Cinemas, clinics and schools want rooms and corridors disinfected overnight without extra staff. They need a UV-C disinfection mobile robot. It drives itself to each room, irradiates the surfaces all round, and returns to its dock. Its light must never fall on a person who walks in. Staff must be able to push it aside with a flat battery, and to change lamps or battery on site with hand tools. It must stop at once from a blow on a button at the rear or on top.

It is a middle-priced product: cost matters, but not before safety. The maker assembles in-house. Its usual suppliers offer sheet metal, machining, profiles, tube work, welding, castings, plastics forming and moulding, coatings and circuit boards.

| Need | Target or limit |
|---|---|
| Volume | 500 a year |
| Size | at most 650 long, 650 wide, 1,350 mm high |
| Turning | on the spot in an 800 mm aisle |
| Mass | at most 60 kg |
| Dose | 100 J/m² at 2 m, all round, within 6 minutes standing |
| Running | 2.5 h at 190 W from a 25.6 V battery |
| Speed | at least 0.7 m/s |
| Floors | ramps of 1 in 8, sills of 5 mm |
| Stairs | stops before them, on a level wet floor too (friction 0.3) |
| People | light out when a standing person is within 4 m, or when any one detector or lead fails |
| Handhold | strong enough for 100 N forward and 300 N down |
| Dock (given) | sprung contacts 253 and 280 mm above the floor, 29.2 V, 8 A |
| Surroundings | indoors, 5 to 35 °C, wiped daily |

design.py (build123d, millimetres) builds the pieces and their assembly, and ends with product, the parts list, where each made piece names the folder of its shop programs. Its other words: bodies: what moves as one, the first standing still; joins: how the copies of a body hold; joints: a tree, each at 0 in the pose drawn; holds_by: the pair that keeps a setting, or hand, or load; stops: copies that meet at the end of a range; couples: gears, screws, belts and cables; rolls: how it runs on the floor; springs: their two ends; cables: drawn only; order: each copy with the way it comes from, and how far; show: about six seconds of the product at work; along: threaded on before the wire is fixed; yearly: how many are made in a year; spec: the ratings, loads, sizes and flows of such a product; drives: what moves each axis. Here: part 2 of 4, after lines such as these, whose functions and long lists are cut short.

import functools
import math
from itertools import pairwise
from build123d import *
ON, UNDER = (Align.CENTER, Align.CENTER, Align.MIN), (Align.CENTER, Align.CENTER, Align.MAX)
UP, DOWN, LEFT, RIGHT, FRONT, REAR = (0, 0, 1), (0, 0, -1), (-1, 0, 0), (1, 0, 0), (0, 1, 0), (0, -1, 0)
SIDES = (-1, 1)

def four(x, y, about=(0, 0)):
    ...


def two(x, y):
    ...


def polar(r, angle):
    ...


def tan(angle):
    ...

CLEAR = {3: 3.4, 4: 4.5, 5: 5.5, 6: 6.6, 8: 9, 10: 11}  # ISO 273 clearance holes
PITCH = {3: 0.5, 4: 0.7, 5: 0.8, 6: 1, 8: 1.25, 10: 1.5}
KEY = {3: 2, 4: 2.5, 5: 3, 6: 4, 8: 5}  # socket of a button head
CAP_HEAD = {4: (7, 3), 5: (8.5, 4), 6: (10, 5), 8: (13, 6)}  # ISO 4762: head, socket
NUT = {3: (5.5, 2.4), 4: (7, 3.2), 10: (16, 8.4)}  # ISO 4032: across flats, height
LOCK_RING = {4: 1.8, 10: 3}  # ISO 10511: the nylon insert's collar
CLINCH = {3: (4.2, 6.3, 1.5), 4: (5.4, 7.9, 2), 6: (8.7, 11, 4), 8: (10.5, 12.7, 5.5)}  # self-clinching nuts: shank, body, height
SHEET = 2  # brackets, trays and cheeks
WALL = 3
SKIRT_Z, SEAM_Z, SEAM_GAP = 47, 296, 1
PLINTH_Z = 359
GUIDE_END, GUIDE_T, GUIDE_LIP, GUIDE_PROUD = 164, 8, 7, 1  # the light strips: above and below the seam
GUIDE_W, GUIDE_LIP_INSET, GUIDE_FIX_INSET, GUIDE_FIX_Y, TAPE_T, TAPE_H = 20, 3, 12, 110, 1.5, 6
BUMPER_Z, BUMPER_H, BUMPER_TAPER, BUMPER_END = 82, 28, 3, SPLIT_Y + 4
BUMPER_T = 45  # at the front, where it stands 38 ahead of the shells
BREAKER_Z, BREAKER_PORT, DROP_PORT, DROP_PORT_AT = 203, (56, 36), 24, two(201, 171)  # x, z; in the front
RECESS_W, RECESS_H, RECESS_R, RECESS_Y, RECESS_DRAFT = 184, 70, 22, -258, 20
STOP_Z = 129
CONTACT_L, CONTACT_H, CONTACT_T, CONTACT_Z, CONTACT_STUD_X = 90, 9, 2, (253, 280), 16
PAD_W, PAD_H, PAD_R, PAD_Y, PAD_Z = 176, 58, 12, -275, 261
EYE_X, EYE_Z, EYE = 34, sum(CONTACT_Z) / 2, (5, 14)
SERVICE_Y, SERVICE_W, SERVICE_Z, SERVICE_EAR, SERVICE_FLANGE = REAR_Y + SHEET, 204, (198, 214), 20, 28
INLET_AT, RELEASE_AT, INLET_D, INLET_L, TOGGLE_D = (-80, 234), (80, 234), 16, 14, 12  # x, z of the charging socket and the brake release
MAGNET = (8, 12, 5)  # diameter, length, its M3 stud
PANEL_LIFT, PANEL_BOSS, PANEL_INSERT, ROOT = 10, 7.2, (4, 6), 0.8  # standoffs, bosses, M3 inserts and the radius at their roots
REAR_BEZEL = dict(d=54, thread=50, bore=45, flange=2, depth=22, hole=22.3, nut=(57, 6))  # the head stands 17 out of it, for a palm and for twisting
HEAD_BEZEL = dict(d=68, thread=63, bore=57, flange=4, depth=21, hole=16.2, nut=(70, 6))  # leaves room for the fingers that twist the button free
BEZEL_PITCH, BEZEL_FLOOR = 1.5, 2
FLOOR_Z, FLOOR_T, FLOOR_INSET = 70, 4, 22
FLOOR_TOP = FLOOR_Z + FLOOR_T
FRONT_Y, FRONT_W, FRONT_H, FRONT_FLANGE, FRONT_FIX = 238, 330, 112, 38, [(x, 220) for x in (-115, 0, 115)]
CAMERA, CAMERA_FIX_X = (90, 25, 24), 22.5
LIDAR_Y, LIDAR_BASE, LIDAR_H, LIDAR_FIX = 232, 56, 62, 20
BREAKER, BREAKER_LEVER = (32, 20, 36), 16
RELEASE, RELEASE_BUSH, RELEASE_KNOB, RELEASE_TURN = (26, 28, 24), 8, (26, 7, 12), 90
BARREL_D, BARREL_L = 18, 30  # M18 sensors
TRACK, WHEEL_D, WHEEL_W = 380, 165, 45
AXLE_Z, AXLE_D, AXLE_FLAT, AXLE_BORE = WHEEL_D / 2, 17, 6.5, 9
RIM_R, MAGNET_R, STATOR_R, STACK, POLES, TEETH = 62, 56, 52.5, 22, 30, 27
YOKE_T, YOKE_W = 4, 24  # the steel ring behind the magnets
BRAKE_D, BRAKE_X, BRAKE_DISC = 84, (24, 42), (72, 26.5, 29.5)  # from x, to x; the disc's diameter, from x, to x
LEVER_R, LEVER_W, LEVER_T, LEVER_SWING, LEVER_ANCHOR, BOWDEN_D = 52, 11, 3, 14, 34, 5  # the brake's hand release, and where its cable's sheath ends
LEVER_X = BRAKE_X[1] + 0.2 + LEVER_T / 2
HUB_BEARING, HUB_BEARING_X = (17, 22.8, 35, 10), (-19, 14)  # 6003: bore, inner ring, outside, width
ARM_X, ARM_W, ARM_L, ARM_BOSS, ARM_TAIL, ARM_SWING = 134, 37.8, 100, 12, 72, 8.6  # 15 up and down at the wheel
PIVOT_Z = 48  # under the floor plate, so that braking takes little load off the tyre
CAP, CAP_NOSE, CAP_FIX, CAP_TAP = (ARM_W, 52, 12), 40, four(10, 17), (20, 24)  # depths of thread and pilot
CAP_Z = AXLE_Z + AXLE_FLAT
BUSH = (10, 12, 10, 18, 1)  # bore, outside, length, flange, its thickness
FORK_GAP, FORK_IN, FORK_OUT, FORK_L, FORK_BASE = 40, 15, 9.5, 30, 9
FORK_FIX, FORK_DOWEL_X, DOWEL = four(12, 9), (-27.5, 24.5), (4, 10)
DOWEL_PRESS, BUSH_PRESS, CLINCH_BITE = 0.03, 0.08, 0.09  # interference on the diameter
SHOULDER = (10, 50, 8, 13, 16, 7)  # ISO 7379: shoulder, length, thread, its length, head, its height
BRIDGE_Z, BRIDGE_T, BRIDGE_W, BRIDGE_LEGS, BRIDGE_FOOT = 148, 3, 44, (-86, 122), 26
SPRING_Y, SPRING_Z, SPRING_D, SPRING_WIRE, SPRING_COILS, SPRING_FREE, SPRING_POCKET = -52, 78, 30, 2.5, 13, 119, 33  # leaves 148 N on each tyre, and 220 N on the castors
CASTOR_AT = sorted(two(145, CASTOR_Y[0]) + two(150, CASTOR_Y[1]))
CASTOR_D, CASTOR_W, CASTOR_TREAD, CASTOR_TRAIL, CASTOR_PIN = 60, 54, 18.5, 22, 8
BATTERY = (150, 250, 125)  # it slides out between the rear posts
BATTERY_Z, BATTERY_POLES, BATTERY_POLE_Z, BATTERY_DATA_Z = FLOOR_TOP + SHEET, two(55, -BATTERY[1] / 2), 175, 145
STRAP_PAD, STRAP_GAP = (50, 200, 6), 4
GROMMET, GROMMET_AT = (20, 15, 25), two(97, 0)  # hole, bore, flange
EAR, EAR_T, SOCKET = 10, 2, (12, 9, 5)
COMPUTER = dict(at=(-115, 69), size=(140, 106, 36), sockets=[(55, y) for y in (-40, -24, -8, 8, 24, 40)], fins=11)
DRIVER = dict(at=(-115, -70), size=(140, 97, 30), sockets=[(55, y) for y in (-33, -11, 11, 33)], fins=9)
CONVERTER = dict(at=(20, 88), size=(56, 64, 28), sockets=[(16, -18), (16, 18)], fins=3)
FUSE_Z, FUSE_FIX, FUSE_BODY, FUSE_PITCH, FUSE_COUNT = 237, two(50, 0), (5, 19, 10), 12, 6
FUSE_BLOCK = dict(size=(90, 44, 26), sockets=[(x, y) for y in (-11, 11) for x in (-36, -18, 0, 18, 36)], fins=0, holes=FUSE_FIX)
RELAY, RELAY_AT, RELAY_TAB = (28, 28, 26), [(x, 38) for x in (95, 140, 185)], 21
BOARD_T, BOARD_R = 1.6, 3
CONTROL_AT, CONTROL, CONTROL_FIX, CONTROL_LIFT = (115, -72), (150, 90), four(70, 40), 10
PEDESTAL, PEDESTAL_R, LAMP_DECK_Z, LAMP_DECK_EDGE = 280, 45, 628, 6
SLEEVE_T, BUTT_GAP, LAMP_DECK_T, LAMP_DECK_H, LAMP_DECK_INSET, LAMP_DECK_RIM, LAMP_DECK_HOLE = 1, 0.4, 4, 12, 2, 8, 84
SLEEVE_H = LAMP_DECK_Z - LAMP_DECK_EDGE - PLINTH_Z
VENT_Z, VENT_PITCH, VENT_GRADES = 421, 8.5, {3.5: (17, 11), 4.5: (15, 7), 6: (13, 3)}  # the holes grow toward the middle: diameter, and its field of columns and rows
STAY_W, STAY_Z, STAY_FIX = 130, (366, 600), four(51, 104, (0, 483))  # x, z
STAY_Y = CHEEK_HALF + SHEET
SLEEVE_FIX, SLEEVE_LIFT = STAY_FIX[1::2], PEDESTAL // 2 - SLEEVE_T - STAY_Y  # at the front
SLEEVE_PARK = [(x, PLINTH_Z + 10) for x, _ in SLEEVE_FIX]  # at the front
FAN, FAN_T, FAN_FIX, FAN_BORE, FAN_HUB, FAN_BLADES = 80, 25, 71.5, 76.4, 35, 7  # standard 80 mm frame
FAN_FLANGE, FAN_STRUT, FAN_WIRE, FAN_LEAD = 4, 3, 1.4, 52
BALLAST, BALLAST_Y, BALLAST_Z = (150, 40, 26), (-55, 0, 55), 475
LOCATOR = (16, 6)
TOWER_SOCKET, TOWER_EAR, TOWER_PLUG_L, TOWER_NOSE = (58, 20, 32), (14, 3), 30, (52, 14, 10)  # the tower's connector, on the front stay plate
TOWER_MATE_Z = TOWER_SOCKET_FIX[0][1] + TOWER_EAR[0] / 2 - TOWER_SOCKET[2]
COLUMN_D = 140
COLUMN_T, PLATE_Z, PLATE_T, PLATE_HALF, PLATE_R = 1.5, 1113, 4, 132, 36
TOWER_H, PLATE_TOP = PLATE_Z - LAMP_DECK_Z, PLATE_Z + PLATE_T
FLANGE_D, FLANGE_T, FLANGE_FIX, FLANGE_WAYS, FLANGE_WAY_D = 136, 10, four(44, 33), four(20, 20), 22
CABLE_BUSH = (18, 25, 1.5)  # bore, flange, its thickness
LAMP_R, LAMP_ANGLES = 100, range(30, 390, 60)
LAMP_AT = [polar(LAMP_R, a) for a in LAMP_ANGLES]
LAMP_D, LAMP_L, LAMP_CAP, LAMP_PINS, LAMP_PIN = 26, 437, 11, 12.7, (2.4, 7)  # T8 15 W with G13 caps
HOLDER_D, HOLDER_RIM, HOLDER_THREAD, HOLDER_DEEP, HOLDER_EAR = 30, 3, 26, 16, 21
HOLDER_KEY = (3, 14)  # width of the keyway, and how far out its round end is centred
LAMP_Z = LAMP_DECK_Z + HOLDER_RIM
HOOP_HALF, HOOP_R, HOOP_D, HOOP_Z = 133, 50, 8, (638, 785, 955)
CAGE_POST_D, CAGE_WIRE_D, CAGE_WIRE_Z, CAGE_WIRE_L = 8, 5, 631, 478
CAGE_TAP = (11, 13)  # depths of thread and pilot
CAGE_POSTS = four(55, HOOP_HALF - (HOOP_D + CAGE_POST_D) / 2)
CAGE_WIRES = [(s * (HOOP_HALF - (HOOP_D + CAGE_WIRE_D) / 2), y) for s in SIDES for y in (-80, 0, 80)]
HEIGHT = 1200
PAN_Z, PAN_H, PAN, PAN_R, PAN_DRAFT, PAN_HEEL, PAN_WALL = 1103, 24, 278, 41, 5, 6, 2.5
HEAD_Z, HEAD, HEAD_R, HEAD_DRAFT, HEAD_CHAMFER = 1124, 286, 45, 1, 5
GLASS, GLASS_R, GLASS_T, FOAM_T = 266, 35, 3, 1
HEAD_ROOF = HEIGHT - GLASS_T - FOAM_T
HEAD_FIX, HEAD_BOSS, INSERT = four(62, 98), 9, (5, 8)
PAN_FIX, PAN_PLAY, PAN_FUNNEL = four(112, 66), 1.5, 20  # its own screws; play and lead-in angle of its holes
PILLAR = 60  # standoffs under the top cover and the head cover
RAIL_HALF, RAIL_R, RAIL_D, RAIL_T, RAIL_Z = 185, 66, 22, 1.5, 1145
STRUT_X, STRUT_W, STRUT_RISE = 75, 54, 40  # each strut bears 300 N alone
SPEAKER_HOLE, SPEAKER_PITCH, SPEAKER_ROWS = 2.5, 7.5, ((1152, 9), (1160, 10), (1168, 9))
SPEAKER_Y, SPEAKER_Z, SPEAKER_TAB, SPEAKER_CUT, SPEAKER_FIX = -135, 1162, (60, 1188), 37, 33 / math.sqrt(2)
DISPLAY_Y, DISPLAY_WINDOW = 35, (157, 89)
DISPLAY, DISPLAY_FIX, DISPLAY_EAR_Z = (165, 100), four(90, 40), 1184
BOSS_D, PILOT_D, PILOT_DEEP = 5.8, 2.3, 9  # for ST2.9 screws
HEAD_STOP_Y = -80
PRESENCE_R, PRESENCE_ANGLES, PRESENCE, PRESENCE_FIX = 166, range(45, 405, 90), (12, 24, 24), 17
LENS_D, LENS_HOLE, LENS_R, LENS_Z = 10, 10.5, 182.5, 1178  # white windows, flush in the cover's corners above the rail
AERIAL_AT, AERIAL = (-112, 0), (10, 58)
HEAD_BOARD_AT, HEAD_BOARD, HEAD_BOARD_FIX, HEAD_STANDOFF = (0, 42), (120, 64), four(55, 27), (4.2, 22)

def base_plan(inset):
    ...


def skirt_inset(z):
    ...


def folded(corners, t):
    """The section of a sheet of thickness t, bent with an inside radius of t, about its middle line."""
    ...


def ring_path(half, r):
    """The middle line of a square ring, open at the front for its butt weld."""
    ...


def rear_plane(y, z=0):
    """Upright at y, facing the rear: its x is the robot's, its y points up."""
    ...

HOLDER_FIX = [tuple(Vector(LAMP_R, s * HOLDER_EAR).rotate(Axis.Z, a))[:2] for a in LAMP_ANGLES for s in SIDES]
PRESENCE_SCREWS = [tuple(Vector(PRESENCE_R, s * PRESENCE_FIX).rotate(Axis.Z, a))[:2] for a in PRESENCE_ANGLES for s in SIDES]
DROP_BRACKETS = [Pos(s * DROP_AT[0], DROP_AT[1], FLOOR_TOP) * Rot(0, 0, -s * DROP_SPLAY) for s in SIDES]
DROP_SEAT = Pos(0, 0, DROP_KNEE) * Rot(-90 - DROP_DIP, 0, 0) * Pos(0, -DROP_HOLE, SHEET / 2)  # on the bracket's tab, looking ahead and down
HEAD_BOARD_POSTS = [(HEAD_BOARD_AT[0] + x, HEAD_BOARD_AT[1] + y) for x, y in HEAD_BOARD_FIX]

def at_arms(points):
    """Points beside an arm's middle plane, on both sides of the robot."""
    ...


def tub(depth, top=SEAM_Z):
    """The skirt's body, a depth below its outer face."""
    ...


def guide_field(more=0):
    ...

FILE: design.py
def make_stay_plate():
    """It ties the two cheeks; the rear one carries the fan, which draws through the vent and the dust screen and blows inward, the front one the tower's socket."""
    with BuildPart() as stay:
        with BuildSketch():
            with Locations((0, STAY_Z[0] - VENT_Z)):
                RectangleRounded(STAY_W, STAY_Z[1] - STAY_Z[0], 4, align=ON[::2])
            Circle(FAN_BORE / 2, mode=Mode.SUBTRACT)
            with GridLocations(FAN_FIX, FAN_FIX, 2, 2):
                Circle(CLEAR[4] / 2, mode=Mode.SUBTRACT)
            with Locations([(x, z - VENT_Z) for x, z in STAY_FIX]):
                Circle(CLEAR[4] / 2, mode=Mode.SUBTRACT)
        extrude(amount=SHEET)
    return stay.part


def make_sleeve():
    """With its two screws out it slides up over the cage, and bares ballasts, fan, tower plug and tower bolts; the same screws park it there by its lower holes."""
    with BuildPart() as sleeve:
        with BuildSketch():
            RectangleRounded(PEDESTAL, PEDESTAL, PEDESTAL_R)
            RectangleRounded(PEDESTAL - 2 * SLEEVE_T, PEDESTAL - 2 * SLEEVE_T, PEDESTAL_R - SLEEVE_T, mode=Mode.SUBTRACT)
            Rectangle(BUTT_GAP, PEDESTAL, align=ON[::2], mode=Mode.SUBTRACT)  # welded seam at the front
        extrude(amount=SLEEVE_H)
        with BuildSketch(rear_plane(-PEDESTAL / 2, VENT_Z - PLINTH_Z)):
            for d, field in VENT_GRADES.items():
                with GridLocations(VENT_PITCH, VENT_PITCH, *field):
                    Circle(d / 2)
        extrude(amount=-SLEEVE_T, mode=Mode.SUBTRACT)
        with Locations(rear_plane(PEDESTAL / 2, -PLINTH_Z)), Locations(SLEEVE_FIX + SLEEVE_PARK):
            Hole(CLEAR[4] / 2, 2 * SLEEVE_T)
    return sleeve.part


def make_sleeve_locator():
    with BuildPart() as locator:
        Cylinder(LOCATOR[0] / 2, LOCATOR[1], align=ON)
        chamfer(locator.edges().group_by(Axis.Z)[-1], 2)
        Hole(CLEAR[4] / 2)
    return locator.part


def pedestal_plan(inset):
    with BuildSketch() as plan:
        RectangleRounded(PEDESTAL - 2 * inset, PEDESTAL - 2 * inset, PEDESTAL_R - inset)
    return plan.sketch


def make_lamp_deck():
    """Its top is at z = 0."""
    with BuildPart() as deck:
        extrude(pedestal_plan(LAMP_DECK_INSET), -LAMP_DECK_H)
        fillet(deck.edges().group_by(Axis.Z)[-1], LAMP_DECK_EDGE)
        extrude(Pos(0, 0, -LAMP_DECK_T) * pedestal_plan(LAMP_DECK_RIM), -LAMP_DECK_H, mode=Mode.SUBTRACT)
        for points, d in (([(0, 0)], LAMP_DECK_HOLE), (LAMP_AT, HOLDER_THREAD + 0.5), (FLANGE_FIX, CLEAR[6]), (CAGE_POSTS, CLEAR[4])):
            with Locations(points):
                Hole(d / 2)
        with BuildSketch():  # keyways that clock the lamp holders
            with PolarLocations(LAMP_R, len(LAMP_AT), LAMP_ANGLES[0]):
                SlotCenterPoint((HOLDER_KEY[1] / 2, 0), (HOLDER_KEY[1], 0), HOLDER_KEY[0])
        extrude(amount=-LAMP_DECK_T, mode=Mode.SUBTRACT)
    return deck.part


# ---------------------------------------------------------------- lamp tower


def make_reflector():
    with BuildPart() as tube:
        Cylinder(COLUMN_D / 2, TOWER_H, align=ON)
        Hole(COLUMN_D / 2 - COLUMN_T)
    return tube.part


def make_column_flange():
    """Centres the reflector, and passes the cables."""
    with BuildPart() as flange:
        Cylinder(FLANGE_D / 2, FLANGE_T, align=ON)
        chamfer(flange.edges().group_by(Axis.Z)[-1], 1.5)
        for points, d in (([(0, 0)], CLEAR[10]), (FLANGE_FIX, CLEAR[6]), (FLANGE_WAYS, FLANGE_WAY_D)):
            with Locations(points):
                Hole(d / 2)
    return flange.part


def make_cage_hoop():
    path = ring_path(HOOP_HALF, HOOP_R)
    with BuildPart() as hoop:
        with BuildSketch(Plane(path @ 0, z_dir=path % 0)):
            Circle(HOOP_D / 2)
        sweep(path=path)
    return hoop.part


def make_cage_post():
    with BuildPart() as post:
        Cylinder(CAGE_POST_D / 2, TOWER_H, align=ON)
        with Locations((0, 0, 0), (0, 0, TOWER_H)):
            Hole(2, CAGE_TAP[0])  # M4
            Hole(1.65, CAGE_TAP[1])
    return post.part


def make_cage_wire():
    with BuildPart() as wire:
        Cylinder(CAGE_WIRE_D / 2, CAGE_WIRE_L, align=ON)
        chamfer(wire.edges().filter_by(GeomType.CIRCLE), 0.5)
    return wire.part


# ---------------------------------------------------------------- head


def make_upper_plate():
    """Carries the head and the upper lamp holders; eight struts rise from it to the rail."""
    mid, rise = PLATE_T / 2, RAIL_Z - PLATE_Z
    knee, reach = RAIL_HALF - (rise - mid) / tan(STRUT_RISE), polar(RAIL_D / 2, STRUT_RISE)
    strut = folded([(PLATE_HALF - 2, mid), (knee, mid), (RAIL_HALF - reach[0], rise - reach[1])], PLATE_T)
    tab = folded([(SPEAKER_Y + 14, mid), (SPEAKER_Y + mid, mid), (SPEAKER_Y + mid, SPEAKER_TAB[1] - PLATE_Z)], PLATE_T)
    with BuildPart() as plate:
        with BuildSketch():
            RectangleRounded(2 * PLATE_HALF, 2 * PLATE_HALF, PLATE_R)
            with Locations((0, SPEAKER_Y + 11)):
                Rectangle(SPEAKER_TAB[0] + 2 * PLATE_T + 2, 20, align=UNDER[::2], mode=Mode.SUBTRACT)  # bend reliefs
            for points, d in (([(0, 0)], CLEAR[10]), (FLANGE_FIX, CLINCH[6][0]), (FLANGE_WAYS, FLANGE_WAY_D), (LAMP_AT, HOLDER_D + 0.6), (CAGE_POSTS + HEAD_FIX, CLEAR[4]),
                              ([AERIAL_AT], 6), (HOLDER_FIX, 3), (PAN_FIX, CLEAR[3]), (HEAD_BOARD_POSTS, HEAD_STANDOFF[0])):
                with Locations(points):
                    Circle(d / 2, mode=Mode.SUBTRACT)
        extrude(amount=PLATE_T)
        for turn in range(0, 360, 90):
            for side in SIDES:
                extrude(Rot(0, 0, turn) * (Plane.XZ.offset(side * STRUT_X) * strut), STRUT_W / 2, both=True)
        extrude(Plane.YZ * tab, SPEAKER_TAB[0] / 2, both=True)  # for the loudspeaker
        with BuildSketch(rear_plane(SPEAKER_Y, SPEAKER_Z - PLATE_Z)):
            Circle(SPEAKER_CUT / 2)
            with Locations(two(SPEAKER_FIX, 0)):
                Circle(1.5)
        extrude(amount=-PLATE_T, mode=Mode.SUBTRACT)
    return plate.part


def make_hand_rail():
    path = ring_path(RAIL_HALF, RAIL_R)
    with BuildPart() as rail:
        with BuildSketch(Plane(path @ 0, z_dir=path % 0)):
            Circle(RAIL_D / 2)
            Circle(RAIL_D / 2 - RAIL_T, mode=Mode.SUBTRACT)
        sweep(path=path)
    return rail.part


@functools.cache
def pan_body(depth):
    """The head tray's body, a depth below its outer face; the underside is at z = 0."""
    with BuildPart() as body:
        with BuildSketch(Plane.XY.offset(PAN_H)):
            RectangleRounded(PAN - 2 * depth, PAN - 2 * depth, PAN_R - depth)
        extrude(amount=depth - PAN_H, taper=PAN_DRAFT)
        fillet(body.edges().group_by(Axis.Z)[0], PAN_HEEL - depth)
    return body.part


def pan_funnels():
    """The holes that lead the reflector and the cage's rods into the head tray."""
    with BuildPart() as funnels:
        for points, d in (([(0, 0)], COLUMN_D), (CAGE_POSTS, CAGE_POST_D), (CAGE_WIRES, CAGE_WIRE_D)):
            with Locations(points):
                Cone((d + PAN_PLAY) / 2 + PAN_WALL * tan(PAN_FUNNEL), (d + PAN_PLAY) / 2, PAN_WALL, align=ON)
    return funnels.part


def make_head_tray():
    seat = PLATE_Z - PAN_Z
    with BuildPart() as tray:
        add(pan_body(0))
        add(pan_body(PAN_WALL), mode=Mode.SUBTRACT)
        with Locations([(x, y, seat) for x, y in HEAD_FIX]):
            Cone(HEAD_BOSS / 2 + 0.2, HEAD_BOSS / 2, seat - PAN_WALL, align=UNDER)
            fillet(tray.edges(Select.LAST).group_by(Axis.Z)[0], ROOT)
            Hole(CLEAR[4] / 2)
        with Locations([(x, y, seat) for x, y in PAN_FIX]):
            Cone(BOSS_D / 2 + 0.2, BOSS_D / 2, seat - PAN_WALL, align=UNDER)
            fillet(tray.edges(Select.LAST).group_by(Axis.Z)[0], ROOT)
            Hole(PILOT_D / 2, seat - PAN_WALL)
        with Locations(LAMP_AT):
            Hole((HOLDER_D + PAN_PLAY) / 2)
        add(pan_funnels(), mode=Mode.SUBTRACT)
        for plane in (Plane.XZ, Plane.YZ):  # notches for the struts, in the walls only
            for side in SIDES:
                with BuildSketch(plane.offset(side * (PAN / 2 - 20))):
                    with Locations(two(STRUT_X, seat - 1)):
                        Trapezoid(STRUT_W + 4, PAN_H, 87, rotation=180, align=UNDER[::2])
                extrude(amount=side * PAN_H, mode=Mode.SUBTRACT)
    return tray.part


@functools.cache
def head_room():
    with BuildPart() as room:
        with BuildSketch():
            RectangleRounded(HEAD - 2 * WALL, HEAD - 2 * WALL, HEAD_R - WALL)
        extrude(amount=HEAD_ROOF - HEAD_Z - 0.5, taper=HEAD_DRAFT)
        with BuildSketch(Plane.XY.offset(HEAD_ROOF - WALL - HEAD_Z)):  # the bed of the glass hangs lower than the rim
            RectangleRounded(GLASS + 4, GLASS + 4, GLASS_R + 2)
        extrude(amount=WALL, taper=-15, mode=Mode.SUBTRACT)
        fillet(room.edges().group_by(Axis.Z)[-1], 1.2)
    return room.part


def speaker_holes():
    return [((k - (count - 1) / 2) * SPEAKER_PITCH, z - HEAD_Z) for z, count in SPEAKER_ROWS for k in range(count)]


def lens_holes():
    """Where the presence sensors look through the head cover, with z outward."""
    return [Plane((*polar(LENS_R, a), LENS_Z - HEAD_Z), z_dir=(*polar(1, a), 0)) for a in PRESENCE_ANGLES]


@functools.cache
def head_moulding():
    """The head cover as it leaves the mould; its rim is at z = 0."""
    roof, ceiling = HEAD_ROOF - HEAD_Z, HEAD_ROOF - WALL - HEAD_Z
    boss_z, ear_z = PLATE_TOP + PILLAR - HEAD_Z, DISPLAY_EAR_Z - HEAD_Z
    with BuildPart() as cover:
        with BuildSketch():
            RectangleRounded(HEAD, HEAD, HEAD_R)
        extrude(amount=HEIGHT - HEAD_Z, taper=HEAD_DRAFT)
        chamfer(cover.edges().group_by(Axis.Z)[-1], HEAD_CHAMFER)
        add(head_room(), mode=Mode.SUBTRACT)
        with BuildSketch(Plane.XY.offset(roof)):  # bed of the glass
            RectangleRounded(GLASS + 1, GLASS + 1, GLASS_R + 0.5)
        extrude(amount=HEIGHT - HEAD_ROOF, taper=-3, mode=Mode.SUBTRACT)
        fillet(cover.edges().filter_by_position(Axis.Z, roof - 0.1, roof + 0.1), 0.5)
        with BuildSketch(Plane.XY.offset(ceiling)):
            with Locations((0, DISPLAY_Y)):
                RectangleRounded(DISPLAY[0] + 2, DISPLAY[1] + 2, 2)
            with Locations((0, HEAD_STOP_Y)):
                Circle(HEAD_BEZEL["thread"] / 2 + 0.25)
        extrude(amount=WALL, mode=Mode.SUBTRACT)
        with Locations([(x, y, boss_z) for x, y in HEAD_FIX]):
            Cone(HEAD_BOSS / 2, HEAD_BOSS / 2 + 0.3, ceiling - boss_z, align=ON)
            fillet(cover.edges(Select.LAST).group_by(Axis.Z)[-1], ROOT)
            Cone(INSERT[0] / 2, INSERT[0] / 2 - 0.15, ceiling - boss_z, align=ON, mode=Mode.SUBTRACT)
        with Locations([(x, DISPLAY_Y + y, ear_z) for x, y in DISPLAY_FIX] + [(x, y, ear_z) for x, y in PRESENCE_SCREWS]):
            Cone(BOSS_D / 2, BOSS_D / 2 + 0.2, ceiling - ear_z, align=ON)
            fillet(cover.edges(Select.LAST).group_by(Axis.Z)[-1], ROOT)
            Hole(PILOT_D / 2, PILOT_DEEP)
    return cover.part


def make_head_cover():
    with BuildPart() as cover:
        add(head_moulding())
        with BuildSketch(rear_plane(-HEAD / 2)):
            with Locations(speaker_holes()):
                Circle(SPEAKER_HOLE / 2)
        extrude(amount=-2 * WALL, mode=Mode.SUBTRACT)
        with Locations(lens_holes()):
            Hole(LENS_HOLE / 2, 1.5 * WALL)
    return cover.part


def make_glass_tape():
    """Adhesive foam that bonds the glass."""
    with BuildPart() as tape:
        with BuildSketch():
            RectangleRounded(GLASS, GLASS, GLASS_R)
            with Locations((0, DISPLAY_Y)):
                RectangleRounded(*DISPLAY_WINDOW, 2, mode=Mode.SUBTRACT)
            with Locations((0, HEAD_STOP_Y)):
                Circle(HEAD_BEZEL["d"] / 2 + 0.5, mode=Mode.SUBTRACT)
        extrude(amount=FOAM_T)
    return tape.part


def bare_board(size, holes):
    with BuildPart() as board:
        with BuildSketch():
            RectangleRounded(*size, BOARD_R)
            with Locations(holes):
                Circle(1.6, mode=Mode.SUBTRACT)
        extrude(amount=BOARD_T)
    return board.part


def make_control_board():
    return bare_board(CONTROL, CONTROL_FIX)


def make_head_board():
    return bare_board(HEAD_BOARD, HEAD_BOARD_FIX)


# ---------------------------------------------------------------- bought: hub motor, about its wheel's middle, +x outward

AXLE_END, AXLE_SHOULDER = ARM_X - ARM_W / 2 - 2 - TRACK / 2, ARM_X + ARM_W / 2 - TRACK / 2


def turned(*profile):
    """A body turned about x from corners (x, radius)."""
    with BuildPart() as body:
        with BuildSketch():
            Polygon(*profile, align=None)
        revolve(axis=Axis.X)
    return body.part


def make_hub_axle():
    r = AXLE_D / 2 - 0.02
    with BuildPart() as axle:
        add(turned((AXLE_END, AXLE_BORE / 2), (AXLE_END, r - 1), (AXLE_END + 1, r), (LEVER_X + LEVER_T, r), (LEVER_X + LEVER_T, 0), (BRAKE_DISC[2], 0), (BRAKE_DISC[2], AXLE_BORE / 2)))
        with Locations((AXLE_SHOULDER, 0, AXLE_FLAT)):
            Box(TRACK, AXLE_D, AXLE_D, align=(Align.MAX, Align.CENTER, Align.MIN), mode=Mode.SUBTRACT)  # the flat that takes the torque
    return axle.part


def make_hub_stator():
    with BuildPart() as stator:
        with BuildSketch(Plane.YZ):
            Circle(STATOR_R)
            with PolarLocations(STATOR_R - 8, TEETH):
                Rectangle(12, 5.5, mode=Mode.SUBTRACT)  # winding slots
            with PolarLocations(STATOR_R - 1, TEETH):
                Rectangle(4, 2, mode=Mode.SUBTRACT)
            Circle(32, mode=Mode.SUBTRACT)
        extrude(amount=STACK / 2, both=True)
        add(turned((-9, AXLE_D / 2 - 0.02), (9, AXLE_D / 2 - 0.02), (9, 12), (2, 12), (2, 32), (-2, 32), (-2, 12), (-9, 12)))  # carrier
    return stator.part


def make_hub_winding():
    with BuildPart() as winding:
        with BuildSketch(Plane.YZ):
            with PolarLocations(STATOR_R - 8, TEETH):
                Rectangle(11.6, 5.1)
        extrude(amount=STACK / 2, both=True)
        for s in SIDES:  # end turns
            add(turned(*[(s * (STACK / 2 + x), STATOR_R - r) for x, r in ((0, 15), (0, 1.5), (3, 4), (3, 13))]))
    return winding.part


def make_hub_encoder():
    return turned((-8, 12), (-8, 30), (-6.4, 30), (-6.4, 12))


def make_hub_magnets():
    with BuildPart() as magnets:
        with BuildSketch(Plane.YZ):
            Circle(MAGNET_R)
            Circle(STATOR_R + 0.7, mode=Mode.SUBTRACT)
            with PolarLocations(STATOR_R, POLES):
                Rectangle(6, 1, mode=Mode.SUBTRACT)
        extrude(amount=STACK / 2, both=True)
    return magnets.part


def make_hub_yoke():
    """Cast into the shell, it carries the flux from each magnet to its neighbours."""
    half, outer = YOKE_W / 2, MAGNET_R + YOKE_T
    return turned((-half, MAGNET_R), (half, MAGNET_R), (half, outer), (-half, outer))

def make_hub_shell():
    seat, bore = HUB_BEARING[2] / 2, AXLE_D / 2 + 0.5
    with BuildPart() as shell:
        add(turned((-17, MAGNET_R), (-17, RIM_R), (20, RIM_R), (20, MAGNET_R - 3), (23, 24), (23, bore), (20, bore), (20, seat - 2), (19, seat - 2), (19, seat), (9, seat),
                   (9, seat + 4), (19.5, seat + 5), (16.5, MAGNET_R)))
        add(make_hub_yoke(), mode=Mode.SUBTRACT)
    return shell.part


def make_hub_cover():
    seat = HUB_BEARING[2] / 2
    with BuildPart() as cover:
        add(turned((-17, RIM_R), (-20, RIM_R), (-20, seat + 8), (-25, seat + 4), (-25, AXLE_D / 2 + 0.5), (-24.3, AXLE_D / 2 + 0.5), (-24.3, seat - 2), (-24, seat - 2), (-24, seat),
                   (-14, seat), (-14, seat + 4), (-17, seat + 5)))
        with BuildSketch(Plane.YZ.offset(-20)):  # heads of its screws
            with PolarLocations(RIM_R - 3.5, 6):
                Circle(3)
        extrude(amount=-1.5)
    return cover.part


def make_hub_brake():
    """Magnet, springs and pressure plates, keyed on the axle's end; without current they grip the disc. It has an anchor for the release cable on either hand."""
    (near, far), (d, left, right), r = BRAKE_X, BRAKE_DISC, BRAKE_D / 2
    with BuildPart() as brake:
        add(turned((near, 15), (left - 0.1, 15), (left - 0.1, d / 2 + 1), (right + 0.1, d / 2 + 1), (right + 0.1, AXLE_D / 2 - 0.02), (far, AXLE_D / 2 - 0.02),
                   (far, r - 1), (far - 1, r), (near, r)))
        with BuildSketch(*[rear_plane(s * LEVER_ANCHOR) for s in SIDES]):
            with Locations((LEVER_X - 1.5, LEVER_R + 6)):
                RectangleRounded(14, 40, 3, align=UNDER[::2])
            with Locations((LEVER_X, LEVER_R)):
                Circle(BOWDEN_D / 2 + 0.25, mode=Mode.SUBTRACT)
        extrude(amount=1.5, both=True)
    return brake.part


def make_hub_brake_lever():
    """Turned either way it lifts the pressure plate on ball ramps; the brake's springs bring it back."""
    with BuildPart() as lever:
        with BuildSketch(Plane.YZ.offset(LEVER_X)):
            Circle(22)
            SlotCenterPoint((0, LEVER_R / 2), (0, LEVER_R), LEVER_W)
            Circle(AXLE_D / 2 + 0.05, mode=Mode.SUBTRACT)
        extrude(amount=LEVER_T / 2, both=True)
    return lever.part


def make_hub_brake_disc():
    (d, left, right), bore = BRAKE_DISC, AXLE_D / 2 + 0.5
    return turned((23, bore), (right, bore), (right, d / 2), (left, d / 2), (left, 14), (23, 14))


def make_tyre():
    with BuildPart() as tyre:
        with BuildSketch() as section:
            with Locations((0, RIM_R)):
                Rectangle(WHEEL_W, WHEEL_D / 2 - RIM_R, align=ON[::2])
            fillet(section.vertices().group_by(Axis.Y)[-1], 9)
            with Locations(two(7, WHEEL_D / 2)):
                Rectangle(2.5, 4, mode=Mode.SUBTRACT)  # tread grooves
        revolve(axis=Axis.X)
    return tyre.part


def bearing_ring(inner, outer):
    half = HUB_BEARING[3] / 2
    return turned((-half, inner / 2), (half, inner / 2), (half, outer / 2), (-half, outer / 2))


def make_hub_inner_ring():
    return bearing_ring(AXLE_D - 0.04, HUB_BEARING[1])


def make_hub_outer_ring():
    return bearing_ring(HUB_BEARING[1] + 0.1, HUB_BEARING[2])


# ---------------------------------------------------------------- bought: castor, its seat at z = 0, trailing toward +x

CASTOR_AXLE = Location((CASTOR_TRAIL, 0, CASTOR_D / 2 - FLOOR_Z), (90, 0, 0))


def make_castor_stem():
    with BuildPart() as stem:
        Cylinder(5, 15, align=ON)
        chamfer(stem.edges().sort_by(Axis.Z)[-1], 1)
        with BuildSketch():
            RegularPolygon(8, 6, major_radius=False)
        extrude(amount=-3)
        Cylinder(CASTOR_PIN / 2, 30, align=UNDER)
    return stem.part


def make_castor_hood():
    gap = CASTOR_W - 2 * CASTOR_TREAD
    with BuildPart() as hood:
        with BuildSketch(Plane.XZ):
            with Locations((CASTOR_TRAIL, CASTOR_AXLE.position.Z)):
                Circle(CASTOR_D / 2 + 3)
                Rectangle(3 * CASTOR_D, 3 * CASTOR_D, rotation=35, align=UNDER[::2], mode=Mode.SUBTRACT)
        extrude(amount=CASTOR_W / 2 - 0.5, both=True)
        fillet(hood.edges().filter_by(GeomType.CIRCLE), 1.5)
        with Locations((0, 0, -3.2)):
            Cylinder(gap / 2 + 1.5, CASTOR_D / 2, align=UNDER)
        with Locations(CASTOR_AXLE):
            Cylinder(CASTOR_D * 0.3, gap)
            with Locations([(0, 0, s * (CASTOR_W + gap) / 4) for s in SIDES]):
                Cylinder(CASTOR_D / 2 + 1, CASTOR_TREAD, mode=Mode.SUBTRACT)
            Cylinder(3, CASTOR_W - 8)
        Cylinder(CASTOR_PIN / 2 + 0.1, 30.2, align=UNDER, mode=Mode.SUBTRACT)
    return hood.part


def castor_wheel(side):
    with BuildPart() as wheel:
        with Locations(CASTOR_AXLE * Rot(90 + 90 * side, 0, 0)):
            with Locations((0, 0, CASTOR_W / 2)):
                Cylinder(CASTOR_D / 2, CASTOR_TREAD - 0.3, align=UNDER)
                fillet(wheel.edges().filter_by(GeomType.CIRCLE), 2.5)
                Cylinder(CASTOR_D * 0.36, 1.5, align=UNDER, mode=Mode.SUBTRACT)
                Cylinder(CASTOR_D * 0.12, 3, align=UNDER)
            Cylinder(3.1, CASTOR_W - 7.8, mode=Mode.SUBTRACT)
    return wheel.part


# ---------------------------------------------------------------- bought: supply, controls and sensors


def make_battery():
    with BuildPart() as battery:
        Box(*BATTERY, align=ON)
        fillet(battery.edges(), 4)
        with Locations([Location((x, y, BATTERY_POLE_Z - BATTERY_Z), (90, 0, 0)) for x, y in BATTERY_POLES]):
            Box(20, 16, 10, align=ON)  # keyed pole sockets
        with Locations(rear_plane(BATTERY_POLES[1][1], BATTERY_DATA_Z - BATTERY_Z)), Locations((BATTERY_POLES[1][0], 0)):
            Box(*SOCKET, align=ON)  # the BMS's data socket
    return battery.part


def make_strap_pad():
    with BuildPart() as pad:
        Box(*STRAP_PAD, align=UNDER)
    return pad.part


def cased(size, sockets, fins, holes=None, at=None):
    """An electronic unit in a case, with two screw ears, cooling fins and keyed sockets on top."""
    length, width, high = size
    with BuildPart() as unit:
        Box(*size, align=ON)
        chamfer(unit.edges().group_by(Axis.Z)[-1], 1.5)
        with BuildSketch():
            RectangleRounded(length + 2 * EAR, width, 3)
            with Locations(holes or four((length + EAR) / 2, width / 2 - EAR)):
                Circle(CLEAR[3] / 2, mode=Mode.SUBTRACT)
        extrude(amount=EAR_T)
        for k in range(fins):
            with Locations((8 + 8 * k - length / 2, 0, high)):
                Box(4.5, width, 12, mode=Mode.SUBTRACT)
        with Locations([(x, y, high) for x, y in sockets]):
            Box(*SOCKET, align=ON)
    return unit.part


def make_computer():
    return cased(**COMPUTER)


def make_motor_driver():
    return cased(**DRIVER)


def make_converter():
    return cased(**CONVERTER)


def make_fuse_block():
    """Its fuses stand out of its foot, through the panel."""
    with BuildPart() as block:
        add(cased(**FUSE_BLOCK))
        with GridLocations(FUSE_PITCH, 0, FUSE_COUNT, 1):
            Box(*FUSE_BODY, align=UNDER)
    return block.part


def make_ballast():
    return cased(BALLAST, two(BALLAST[0] / 2 - EAR, 0), 0, two((BALLAST[0] + EAR) / 2, 0))


def make_relay():
    with BuildPart() as relay:
        Box(*RELAY, align=ON)
        fillet(relay.edges().filter_by(Axis.Z), 2)
        with BuildSketch():
            with Locations((0, RELAY_TAB - 4)):
                RectangleRounded(14, 20, 3)
            with Locations((0, RELAY_TAB)):
                Circle(CLEAR[3] / 2, mode=Mode.SUBTRACT)
        extrude(amount=EAR_T)
        with Locations((0, 0, RELAY[2])):
            Box(RELAY[0] - 4, RELAY[1] - 4, SOCKET[2], align=ON)  # its harness socket
    return relay.part


def bushed_case(body, bush):
    """A case on z = 0, whose threaded bush points along -z."""
    with BuildPart() as case:
        Box(*body, align=ON)
        fillet(case.edges().filter_by(Axis.Z), 2)
        Cylinder(TOGGLE_D / 2, bush, align=UNDER)
    return case.part


def make_main_breaker():
    with BuildPart() as breaker:
        add(bushed_case(BREAKER, 11))
        with Locations((0, 0, -11)):
            Cone(2.8, 2, BREAKER_LEVER, align=UNDER)
    return breaker.part


def make_brake_release():
    """A cam that draws two Bowden cables 13 mm and rests past centre, with a switch that opens as it starts."""
    with BuildPart() as release:
        add(bushed_case(RELEASE, RELEASE_BUSH))
        Hole(3.05)
    return release.part


def make_release_knob():
    length, width, high = RELEASE_KNOB
    with BuildPart() as knob:
        with BuildSketch(Plane.XY.offset(-RELEASE_BUSH - 0.2)):
            SlotOverall(length, width)
            Circle(width)
        extrude(amount=-high)
        fillet(knob.edges().group_by(Axis.Z)[0], 1.5)
        with Locations((0, 0, -RELEASE_BUSH - 0.2)):
            Cylinder(3, RELEASE_BUSH + 0.2 + RELEASE[2], align=ON)
    return knob.part


def make_tower_socket():
    """Its mouth looks down from z = 0, its back lies at y = 0; the tower's wires leave it there."""
    (width, deep, high), (ear, t) = TOWER_SOCKET, TOWER_EAR
    with BuildPart() as socket:
        with Locations((0, deep / 2)):
            Box(*TOWER_SOCKET, align=ON)
        with BuildSketch(rear_plane(0, high - ear / 2)):
            SlotCenterToCenter(FAN_FIX, ear)
            with Locations(two(FAN_FIX / 2, 0)):
                Circle(CLEAR[4] / 2, mode=Mode.SUBTRACT)
        extrude(amount=-t)
        extrude(keyed_nose(0.2), TOWER_NOSE[2], dir=UP, mode=Mode.SUBTRACT)
    return socket.part


def keyed_nose(play):
    with BuildSketch() as nose:
        with Locations((0, TOWER_SOCKET[1] / 2)):
            Trapezoid(TOWER_NOSE[0] + play, TOWER_NOSE[1] + play, 80)
        fillet(nose.vertices(), 3)
    return nose.sketch


def make_tower_plug():
    with BuildPart() as plug:
        with Locations((0, TOWER_SOCKET[1] / 2)):
            Box(TOWER_SOCKET[0], TOWER_SOCKET[1] - 2, TOWER_PLUG_L, align=UNDER)
        fillet(plug.edges().filter_by(Axis.Z), 3)
        extrude(keyed_nose(0), TOWER_NOSE[2] - 0.5, dir=UP)
        chamfer(plug.edges().group_by(Axis.Z)[-1], 0.8)
        with Locations([(x, TOWER_SOCKET[1] / 2, -8) for x, _ in two(TOWER_SOCKET[0] / 2, 0)]):
            Box(6, 10, 12)  # the buttons of its latches
    return plug.part


def make_charging_socket():
    """Its flange lies on z = 0."""
    with BuildPart() as socket:
        Cylinder(INLET_D / 2 + 2, 2, align=ON)
        Cylinder(INLET_D / 2 - 1, 8, align=ON)
        Cylinder(INLET_D / 2, INLET_L, align=UNDER)
        with Locations([(x, y, 8) for x, y in (*two(3, 0), (0, -4))]):
            Hole(1.25, 7)
        with Locations((0, INLET_D / 2 - 1, 8)):
            Hole(1, 6)  # keyway
    return socket.part


def barrel_sensor(nose):
    """An M18 barrel with a collar, looking along +z."""
    with BuildPart() as sensor:
        Cylinder(BARREL_D / 2 - 1, nose, align=ON)
        chamfer(sensor.edges().sort_by(Axis.Z)[-1], 1)
        Cylinder(BARREL_D / 2 + 3, 3, align=ON)
        Cylinder(BARREL_D / 2, BARREL_L, align=UNDER)
    return sensor.part


def make_sonar():
    return barrel_sensor(18)


def make_drop_sensor():
    return barrel_sensor(16)


def make_depth_camera():
    with BuildPart() as camera:
        with BuildSketch():
            SlotOverall(*CAMERA[:2])
        extrude(amount=CAMERA[2])
        with Locations([(x, 0, CAMERA[2]) for x in (-30, -12, 10, 30)]):
            Hole(4.5, 1)
        with Locations(two(CAMERA_FIX_X, 0)):
            Hole(1.5, 6)
    return camera.part


def make_lidar():
    """It hangs from z = 0, with its window lowest."""
    with BuildPart() as lidar:
        Box(LIDAR_BASE, LIDAR_BASE, 34, align=UNDER)
        fillet(lidar.edges().filter_by(Axis.Z), 6)
        with Locations((0, 0, -34)):
            Cone(LIDAR_BASE / 2 - 5, LIDAR_BASE / 2 - 1, LIDAR_H - 34, align=UNDER)
        with Locations(four(LIDAR_FIX, LIDAR_FIX)):
            Hole(1.5, 7)
    return lidar.part


def make_dock_receiver():
    with BuildPart() as receiver:
        Box(2 * EYE_X + EYE[0] + 6, EYE[1], 7, align=UNDER)
        with Locations(two(EYE_X, 0)):
            Box(EYE[0] - 0.6, EYE[1] - 0.6, WALL, align=ON)
    return receiver.part


def make_bumper():
    rows = ((0, 0.6), (4, 1), (BUMPER_H - 4, 1), (BUMPER_H, 0.6))  # height, share of its thickness
    with BuildPart() as bumper:
        loft([Pos(0, k * (BUMPER_T + BUMPER_TAPER), BUMPER_Z + z) * base_plan(skirt_inset(BUMPER_Z + z) + k * BUMPER_TAPER) for z, k in rows], ruled=True)
        add(tub(0), mode=Mode.SUBTRACT)
        split(bisect_by=rear_plane(BUMPER_END), keep=Keep.BOTTOM)
    return bumper.part


def make_light_tape():
    with BuildPart() as tape:
        with BuildSketch():
            add(base_plan(GUIDE_W))
            add(base_plan(GUIDE_W + TAPE_T), mode=Mode.SUBTRACT)
            add(guide_field(-3), mode=Mode.INTERSECT)
        extrude(amount=TAPE_H / 2, both=True)
    return tape.part


def stop_body(d, collar, travel, barrel, **_):
    with BuildPart() as body:
        Cylinder(collar[0] / 2, collar[1], align=ON)
        fillet(body.edges().group_by(Axis.Z)[-1], 1.2)
        Cylinder(d / 2, barrel, align=UNDER)
        with Locations((0, 0, collar[1])):
            Hole(0.41 * d + 0.15, travel + 1)
    return body.part


def stop_head(d, collar, head, rise, **_):
    with BuildPart() as mushroom:
        with Locations((0, 0, rise)):
            Cylinder(head[0] / 2, head[1], align=UNDER)
        fillet(mushroom.edges().group_by(Axis.Z)[-1], head[1] / 2)
        fillet(mushroom.edges().group_by(Axis.Z)[0], 1.5)
        with Locations((0, 0, collar[1] - 0.8)):
            Cylinder(0.41 * d, rise - collar[1] - 2, align=ON)
        with BuildSketch(Plane.XY.offset(rise)):  # arrows that show the way to turn
            for a in (0, 120, 240):
                SlotArc(CenterArc((0, 0), 0.19 * head[0], a, 60), 0.035 * head[0])
                with Locations(polar(0.19 * head[0], a)):
                    RegularPolygon(0.07 * head[0], 3, rotation=a + 30)
        extrude(amount=-0.7, mode=Mode.SUBTRACT)
    return mushroom.part


def stop_nut(d, nut, **_):
    with BuildPart() as ring_nut:
        with Locations((0, 0, -BEZEL_FLOOR)):
            Cylinder(nut[0] / 2, nut[1], align=UNDER)
            with PolarLocations(nut[0] / 2, 12):
                Hole(0.05 * nut[0])
            Hole(d / 2)
    return ring_nut.part


def stop_contacts(collar, barrel, block, deep, tab, **_):
    with BuildPart() as contacts:
        with Locations((0, 0, -barrel)):
            Box(collar[0], collar[0], 6, align=UNDER)
        fillet(contacts.edges().filter_by(Axis.Z), 2)
        with Locations((0, 0, -deep)):
            with GridLocations(block[0], 0, 2, 1):
                Box(block[0] - 0.3, block[1], deep - barrel - 6, align=ON)
            if tab:
                with GridLocations(block[0], block[1] - 1.6 * tab[0], 2, 2):
                    Box(*tab, align=UNDER)
            else:
                with GridLocations(block[0], block[1], 2, 2), Locations((0, 0, 8)):
                    Box(4.5, 12, 4.5, mode=Mode.SUBTRACT)  # the wires' mouths
                with GridLocations(block[0], block[1] - 10, 2, 2):
                    Hole(3.25, 3)
                    with Locations((0, 0, 1)):
                        Cylinder(2.75, 2.4, align=ON)  # terminal screws
                        Box(5.5, 1, 1.6, mode=Mode.SUBTRACT)
    return contacts.part


def make_fan_frame():
    """Its outlet, with the struts, is at z = 0."""
    with BuildPart() as frame:
        with BuildSketch(Plane.XY, Plane.XY.offset(FAN_T - FAN_FLANGE)):
            RectangleRounded(FAN, FAN, 0.42 * (FAN - FAN_FIX))
        extrude(amount=FAN_FLANGE)
        Cylinder(FAN / 2 - 0.2, FAN_T, align=ON)
        Hole(FAN_BORE / 2)
        with BuildSketch():
            Circle(FAN_HUB / 2)
            with PolarLocations(0, 2, angular_range=180):
                Rectangle(FAN_BORE + 1, 2 * FAN_WIRE + 1.4)
        extrude(amount=FAN_STRUT)
        with GridLocations(FAN_FIX, FAN_FIX, 2, 2):
            Hole(2.15)
        with Locations((0, 1 - (FAN_HUB + FAN) / 2, FAN_WIRE / 2)):
            Box(2 * FAN_WIRE + 0.1, FAN, FAN_WIRE + 0.1, mode=Mode.SUBTRACT)  # the leads' channel
    return frame.part


def make_fan_rotor():
    low, high, tip = FAN_STRUT + 0.4, FAN_T - 0.5, FAN_BORE / 2 - 0.012 * FAN - 0.1
    with BuildPart() as blade:
        for r, lean in ((FAN_HUB / 2 - 0.6, 48), (tip + 2, 28)):
            half = 0.47 * (high - low - 0.8) / polar(1, lean)[1]
            with BuildSketch(Plane((r, 0, (low + high) / 2), (0, *polar(1, lean)), RIGHT)):
                with BuildLine():
                    ThreePointArc((-half, 0), (0, 0.14 * half + 0.5 + FAN / 150), (half, 0))
                    ThreePointArc((half, 0), (0, 0.14 * half), (-half, 0))
                make_face()
        loft()
        with Locations((0, 0, low)):
            Cylinder(tip, high - low, align=ON, mode=Mode.INTERSECT)
    with BuildPart() as rotor:
        with Locations((0, 0, low)):
            Cylinder(FAN_HUB / 2, high - low, align=ON)
        fillet(rotor.edges().group_by(Axis.Z)[-1], 0.04 * FAN_HUB)
        with PolarLocations(0, FAN_BLADES):
            add(blade.part)
    return rotor.part


def make_fan_leads():
    with BuildPart() as leads:
        with BuildSketch(rear_plane(0.9 - FAN_HUB / 2, FAN_WIRE / 2)):
            with GridLocations(FAN_WIRE, 0, 2, 1):
                Circle(FAN_WIRE / 2 - 0.02)
        extrude(amount=FAN_LEAD + 0.9 - FAN_HUB / 2)
    return leads.part


def make_dust_screen():
    with BuildPart() as screen:
        Box(FAN, FAN, 4, align=ON)
    return screen.part


def make_lamp_tube():
    with BuildPart() as tube:
        with Locations((0, 0, LAMP_CAP)):
            Cylinder(LAMP_D / 2, LAMP_L - 2 * LAMP_CAP, align=ON)
            Hole(LAMP_D / 2 - 1, LAMP_L)
    return tube.part


def make_lamp_cap():
    """G13, with the electrode on its stem."""
    with BuildPart() as cap:
        Cylinder(LAMP_D / 2, LAMP_CAP, align=ON)
        with Locations(two(LAMP_PINS / 2, 0)):
            Cylinder(LAMP_PIN[0] / 2, LAMP_PIN[1], align=UNDER)
        with Locations((0, 0, LAMP_CAP)):
            Cone(5, 2, 24, align=ON)
        with Locations((0, 0, LAMP_CAP + 28)):
            Cylinder(4, 9)
    return cap.part


def make_lower_holder():
    """G13; the lamp stands on its rim."""
    with BuildPart() as holder:
        Cylinder(HOLDER_D / 2 + 1, HOLDER_RIM, align=ON)
        Cylinder(HOLDER_THREAD / 2, HOLDER_DEEP, align=UNDER)
        Box(HOLDER_KEY[1], HOLDER_KEY[0] - 0.1, LAMP_DECK_T - 0.5, align=(Align.MIN, Align.CENTER, Align.MAX))  # its key
        with Locations([(x, y, HOLDER_RIM) for x, y in two(LAMP_PINS / 2, 0)]):
            CounterSinkHole(LAMP_PIN[0] / 2 + 0.05, 3.5, LAMP_PIN[1] + 1, 90)  # funnels for the pins
    return holder.part


def make_upper_holder():
    """G13 holder with a sprung nose, which is drawn upward for relamping."""
    nose = PLATE_TOP - LAMP_Z - LAMP_L
    with BuildPart() as holder:
        with BuildSketch():
            Circle(HOLDER_D / 2 + 1)
            SlotCenterToCenter(2 * HOLDER_EAR, 10, rotation=90)
            with Locations([(0, s * HOLDER_EAR) for s in SIDES]):
                Circle(CLEAR[3] / 2, mode=Mode.SUBTRACT)
        extrude(amount=HOLDER_RIM)
        Cylinder(HOLDER_D / 2, nose - 14, align=UNDER)
        Cylinder(LAMP_D / 2, nose, align=UNDER)
        with Locations([(x, y, -nose) for x, y in two(LAMP_PINS / 2, 0)]):
            Hole(LAMP_PIN[0] / 2 + 0.05, LAMP_PIN[1] + 1)
    return holder.part


def make_glass():
    with BuildPart() as glass:
        with BuildSketch():
            RectangleRounded(GLASS, GLASS, GLASS_R)
            with Locations((0, DISPLAY_Y)):
                RectangleRounded(*DISPLAY_WINDOW, 2, mode=Mode.SUBTRACT)
            with Locations((0, HEAD_STOP_Y)):
                Circle(HEAD_BEZEL["d"] / 2 + 0.5, mode=Mode.SUBTRACT)
        extrude(amount=GLASS_T)
    return glass.part


def make_display():
    """7 inch, 1024 x 600; its ears' top is at z = 0, its board below, its touch face flush with the glass."""
    with BuildPart() as display:
        Box(*DISPLAY, HEAD_ROOF - DISPLAY_EAR_Z, align=ON)
        with BuildSketch():
            RectangleRounded(DISPLAY[0] + 26, DISPLAY[1], 3)
            with Locations(DISPLAY_FIX):
                Circle(CLEAR[3] / 2, mode=Mode.SUBTRACT)
        extrude(amount=-1.5)
        with BuildSketch():
            RectangleRounded(DISPLAY_WINDOW[0] - 1, DISPLAY_WINDOW[1] - 1, 1.5)
        extrude(amount=HEIGHT - DISPLAY_EAR_Z)
        Box(110, 60, 10, align=UNDER)
    return display.part


def make_speaker():
    with BuildPart() as speaker:
        with BuildSketch():
            Circle(20)
            SlotCenterToCenter(2 * SPEAKER_FIX, 8)
            with Locations(two(SPEAKER_FIX, 0)):
                Circle(1.6, mode=Mode.SUBTRACT)
        extrude(amount=1)
        Cone(16, SPEAKER_CUT / 2 - 0.6, 8, align=UNDER)
        Cylinder(15, 18, align=UNDER)
        with Locations((0, 0, 1)):
            Cone(6, 16, 5, align=UNDER, mode=Mode.SUBTRACT)
    return speaker.part


def make_presence_sensor():
    """A thermal array that looks along +x, over the rail: from 21 degrees below level upward. Its ears' top is at z = 0."""
    lens = LENS_Z - DISPLAY_EAR_Z
    with BuildPart() as sensor:
        with Locations((0, 0, lens)):
            Box(*PRESENCE)
        with BuildSketch():
            SlotCenterToCenter(2 * PRESENCE_FIX, PRESENCE[0], rotation=90)
            with Locations([(0, s * PRESENCE_FIX) for s in SIDES]):
                Circle(CLEAR[3] / 2, mode=Mode.SUBTRACT)
        extrude(amount=-EAR_T)
        with Locations(Plane((0, 0, lens), z_dir=RIGHT)):
            Cylinder(LENS_D / 2, LENS_R - PRESENCE_R, align=ON)
        chamfer(sensor.edges().sort_by(Axis.X)[-1], 0.3)
    return sensor.part


def make_aerial():
    with BuildPart() as aerial:
        Cylinder(AERIAL[0] / 2, AERIAL[1], align=ON)
        fillet(aerial.edges().sort_by(Axis.Z)[-1], 4)
        Cylinder(3, PLATE_T + 2, align=UNDER)
    return aerial.part


# ---------------------------------------------------------------- bought: standard parts


def hexagon(flats):
    with BuildSketch() as shape:
        RegularPolygon(flats / 2, 6, major_radius=False)
    return shape.sketch


@functools.cache
def cap_screw(d, length):
    head, key = CAP_HEAD[d]
    with BuildPart() as screw:
        Cylinder(head / 2, d, align=ON)
        chamfer(screw.edges().sort_by(Axis.Z)[-1], d / 10)
        extrude(Pos(0, 0, d) * hexagon(key), -0.55 * d, mode=Mode.SUBTRACT)
        Cylinder(d / 2, length, align=UNDER)
        chamfer(screw.edges().sort_by(Axis.Z)[0], 0.6 * PITCH[d])
    return screw.part


@functools.cache
def button_screw(d, length):
    head, high = 10.5 if d == 6 else 1.9 * d, 0.55 * d
    with BuildPart() as screw:
        with BuildSketch(Plane.XZ):
            with BuildLine():
                Polyline((0.45 * d, high), (0, high), (0, -length), (0.38 * d, -length), (d / 2, 0.12 * d - length), (d / 2, 0), (head / 2, 0), (head / 2, 0.15 * high))
                RadiusArc((head / 2, 0.15 * high), (0.45 * d, high), -d)
            make_face()
        revolve(axis=Axis.Z)
        extrude(Pos(0, 0, high) * hexagon(KEY[d]), -0.6 * high, mode=Mode.SUBTRACT)
    return screw.part


@functools.cache
def tapping_screw(d, length):
    with BuildPart() as screw:
        Cylinder(0.95 * d, 0.83 * d, align=ON)
        fillet(screw.edges().sort_by(Axis.Z)[-1], d / 3)
        with Locations((0, 0, 0.83 * d)), PolarLocations(0, 2, angular_range=180):
            Box(d, d / 4, 0.8 * d, mode=Mode.SUBTRACT)
        Cylinder(d / 2, length - 0.8 * d, align=UNDER)
        with Locations((0, 0, -length)):
            Cone(d / 10, d / 2, 0.8 * d, align=ON)
    return screw.part


def make_shoulder_screw():
    d, length, thread, thread_l, head, high = SHOULDER
    with BuildPart() as screw:
        Cylinder(d / 2 - 0.01, length, align=ON)
        Cylinder(thread / 2, thread_l, align=UNDER)
        chamfer(screw.edges().sort_by(Axis.Z)[0], 0.75)
        with Locations((0, 0, length)):
            Cylinder(head / 2, high, align=ON)
        chamfer(screw.edges().sort_by(Axis.Z)[-1], 0.6)
        extrude(Pos(0, 0, length + high) * hexagon(5), -4.2, mode=Mode.SUBTRACT)
    return screw.part


@functools.cache
def nut(d, flats, high):
    with BuildPart() as body:
        extrude(hexagon(flats), high)
        Hole(d / 2)
    return body.part


@functools.cache
def lock_nut(d):
    flats, high = NUT[d]
    with BuildPart() as body:
        extrude(hexagon(flats), high)
        Cylinder(0.47 * flats, high + LOCK_RING[d], align=ON)
        chamfer(body.edges().group_by(Axis.Z)[-1], 0.07 * flats)
        Hole(d / 2)
    return body.part


@functools.cache
def ring(bore, outside, high, align=ON):
    with BuildPart() as body:
        Cylinder(outside / 2, high, align=align)
        Hole(bore / 2)
    return body.part


@functools.cache
def pin(d, length, align=ON):
    with BuildPart() as body:
        Cylinder(d / 2, length, align=align)
        chamfer(body.edges().filter_by(GeomType.CIRCLE).sort_by(Axis.Z)[-1 if align == ON else 0], d / 10)
    return body.part


@functools.cache
def clinch_nut(d, bite=0):
    shank, body, high = CLINCH[d]
    with BuildPart() as clinch:
        Cylinder(body / 2, high, align=ON)
        Cylinder((shank + bite) / 2, 0.9, align=UNDER)
        Hole(d / 2)
    return clinch.part


@functools.cache
def standoff(d, length):
    flats, undercut = 1.5 * d + 1, 1.5 * PITCH[d]
    with BuildPart() as body:
        Cylinder(0.59 * flats, length, align=ON)
        chamfer(body.edges().filter_by(GeomType.CIRCLE), 0.08 * flats)
        extrude(Rot(0, 0, 30) * hexagon(flats), length, mode=Mode.INTERSECT)
        with Locations((0, 0, length)):
            Hole(d / 2, 2 * d)
        Cylinder(d / 2 - 0.65 * PITCH[d], undercut, align=UNDER)
        with Locations((0, 0, -undercut)):
            Cylinder(d / 2, 2 * d - undercut, align=UNDER)
        chamfer(body.edges().group_by(Axis.Z)[0], 0.6 * PITCH[d])
    return body.part


def make_slot_nut():
    """It bears on the slot's lips with z = 0."""
    with BuildPart() as block:
        with BuildSketch(Plane.XZ):
            Polygon((-7.5, 0), (-7.5, -2.2), (-3.8, -6), (3.8, -6), (7.5, -2.2), (7.5, 0), (3.9, 0), (3.9, 1.5), (-3.9, 1.5), (-3.9, 0), align=None)
        extrude(amount=9, both=True)
        Hole(3)
    return block.part


def make_bush():
    bore, outside, length, flange, t = BUSH
    with BuildPart() as bush:
        Cylinder((outside + BUSH_PRESS) / 2, length - t, align=UNDER)
        chamfer(bush.edges().sort_by(Axis.Z)[0], 0.4)
        Cylinder(flange / 2, t, align=ON)
        Hole(bore / 2 + 0.02)
    return bush.part


def rubber_foot(d, high):
    with BuildPart() as buffer:
        Cone(0.42 * d, d / 2, high, align=UNDER)
    return buffer.part


def make_magnet():
    """A pot magnet; its stud points down from z = 0."""
    with BuildPart() as magnet:
        Cylinder(MAGNET[0] / 2, MAGNET[1], align=ON)
        Cylinder(1.5, MAGNET[2], align=UNDER)
        chamfer(magnet.edges().sort_by(Axis.Z)[0], 0.3)
    return magnet.part


def terminal_ring(ring, t, neck, barrel, **_):
    """It lies on z = 0; the wire leaves along +x."""
    with BuildPart() as terminal:
        with BuildSketch():
            Circle(ring / 2)
            Rectangle(neck - 0.2, 0.85 * barrel[0], align=ON[::-2])
            Circle(1.6, mode=Mode.SUBTRACT)
        extrude(amount=t)
        with BuildSketch(Plane((neck - t, 0, barrel[0] / 2), z_dir=RIGHT)):
            Circle(barrel[0] / 2)
            Circle(barrel[0] / 2 - t, mode=Mode.SUBTRACT)
        extrude(amount=barrel[1])
    return terminal.part


def terminal_sleeve(neck, barrel, sleeve, **_):
    with BuildPart() as cover:
        with BuildSketch(Plane((neck, 0, barrel[0] / 2), z_dir=RIGHT)):
            Circle(sleeve[0] / 2)
            Circle(barrel[0] / 2 + 0.03, mode=Mode.SUBTRACT)
        extrude(amount=sleeve[1])
    return cover.part


def make_cable_bush():
    bore, flange, t = CABLE_BUSH
    with BuildPart() as bush:
        Cylinder(FLANGE_WAY_D / 2 + 0.15, FLANGE_T + PLATE_T, align=UNDER)
        chamfer(bush.edges().sort_by(Axis.Z)[0], 1)
        Cylinder(flange / 2, t, align=ON)
        Hole(bore / 2)
        fillet(bush.edges().group_by(Axis.Z)[-1], t / 2)
    return bush.part


def make_grommet():
    hole, bore, flange = GROMMET
    with BuildPart() as grommet:
        with Locations((0, 0, 1), (0, 0, -SHEET - 1)):
            Cylinder(flange / 2, 2)
        fillet(grommet.edges().filter_by(GeomType.CIRCLE), 0.8)
        Cylinder(hole / 2, SHEET, align=UNDER)
        Hole(bore / 2)
        rims = grommet.edges().filter_by(GeomType.CIRCLE).filter_by(lambda e: abs(e.radius - bore / 2) < 0.01)
        fillet(rims, 0.4)
    return grommet.part


# ---------------------------------------------------------------- where the copies stand


def facing(at, way, x=None):
    """At a point, with the piece's z along way."""
    return Location(Plane(at, x_dir=x or (FRONT if way[0] else RIGHT), z_dir=way))


def level(points, z, way=UP):
    return [facing((x, y, z), way) for x, y in points]


def upright(points, y, way):
    return [facing((x, y, z), way) for x, z in points]


HALF_TURNS = [Rot(0, 0, 180), Rot(0, 0, 0)]  # left, right
HUBS = [turn * Pos(TRACK / 2, 0, AXLE_Z) for turn in HALF_TURNS]
CASTORS = [Pos(x, y, FLOOR_Z) * Rot(0, 0, -90) for x, y in CASTOR_AT]
LAMPS = [Rot(0, 0, a) * Pos(LAMP_R, 0, 0) for a in LAMP_ANGLES]
REAR_BEZEL_AT = facing((0, RECESS_Y - REAR_BEZEL["flange"], STOP_Z), REAR)
HEAD_BEZEL_AT = Pos(0, HEAD_STOP_Y, HEIGHT)
REAR_STOP_AT, HEAD_STOP_AT = REAR_BEZEL_AT * Pos(0, 0, -REAR_BEZEL["depth"]), HEAD_BEZEL_AT * Pos(0, 0, -HEAD_BEZEL["depth"])
FAN_AT = facing((0, -STAY_Y, VENT_Z), REAR, UP)
FUSE_AT, BREAKER_AT = facing((0, SERVICE_Y + SHEET, FUSE_Z), FRONT), facing((0, FRONT_Y - SHEET, BREAKER_Z), REAR)
RELEASE_SEAT, TOWER_SOCKET_AT = facing((RELEASE_AT[0], SERVICE_Y + SHEET, RELEASE_AT[1]), FRONT), Pos(0, STAY_Y, TOWER_MATE_Z)
FRONT_DROPS = [place * DROP_SEAT for place in DROP_BRACKETS]
STUDS = [p for z in CONTACT_Z for p in two(CONTACT_STUD_X, z)]
STRIP_Z = SEAM_Z + GUIDE_T / 2
DECK_UNDER = LAMP_DECK_Z - LAMP_DECK_T
TERMINAL_Y = PAD_Y + WALL + 0.5 + NUT[3][1]
TERMINALS = [facing((s * CONTACT_STUD_X, TERMINAL_Y, z), FRONT, (s, 0, 0)) for s, z in zip(SIDES, CONTACT_Z)]
FAN_HOLES = four(FAN_FIX / 2, FAN_FIX / 2, (0, VENT_Z))

AT = {
    "Castor stem": CASTORS,
    "Castor hood": CASTORS,
    "Castor nut": level(CASTOR_AT, FLOOR_TOP),
    "Pivot fork": [Pos(s * ARM_X, ARM_L, FLOOR_Z) * turn * Rot(180, 0, 0) for s, turn in zip(SIDES, HALF_TURNS)],
    "Fork dowel": level(at_arms([(x, ARM_L) for x in FORK_DOWEL_X]), FLOOR_TOP, DOWN),
    "Fork screw": level(at_arms([(x, ARM_L + y) for x, y in FORK_FIX]), FLOOR_TOP),

    "Pivot screw": [facing((s * (ARM_X - FORK_GAP / 2), ARM_L, PIVOT_Z), (s, 0, 0)) for s in SIDES],
    "Swing arm": level(at_arms([(0, 0)]), AXLE_Z),
    "Pivot bush": [facing((s * ARM_X + k * ARM_W / 2, ARM_L, PIVOT_Z), (k, 0, 0)) for s in SIDES for k in SIDES],
    "Axle cap": level(at_arms([(0, 0)]), CAP_Z),
    "Axle screw": level(at_arms(CAP_FIX), CAP_Z + CAP[2]),
    "Hub ring": [hub * Pos(x, 0, 0) for hub in HUBS for x in HUB_BEARING_X],
    "Spring": level(at_arms([(0, SPRING_Y)]), SPRING_Z),
    "Spring bridge": level(at_arms([(0, 0)]), FLOOR_TOP),
    "Spring seat": level(at_arms([(0, SPRING_Y)]), BRIDGE_Z, DOWN),
    "Seat screw": level(at_arms([(0, SPRING_Y)]), BRIDGE_Z + BRIDGE_T),
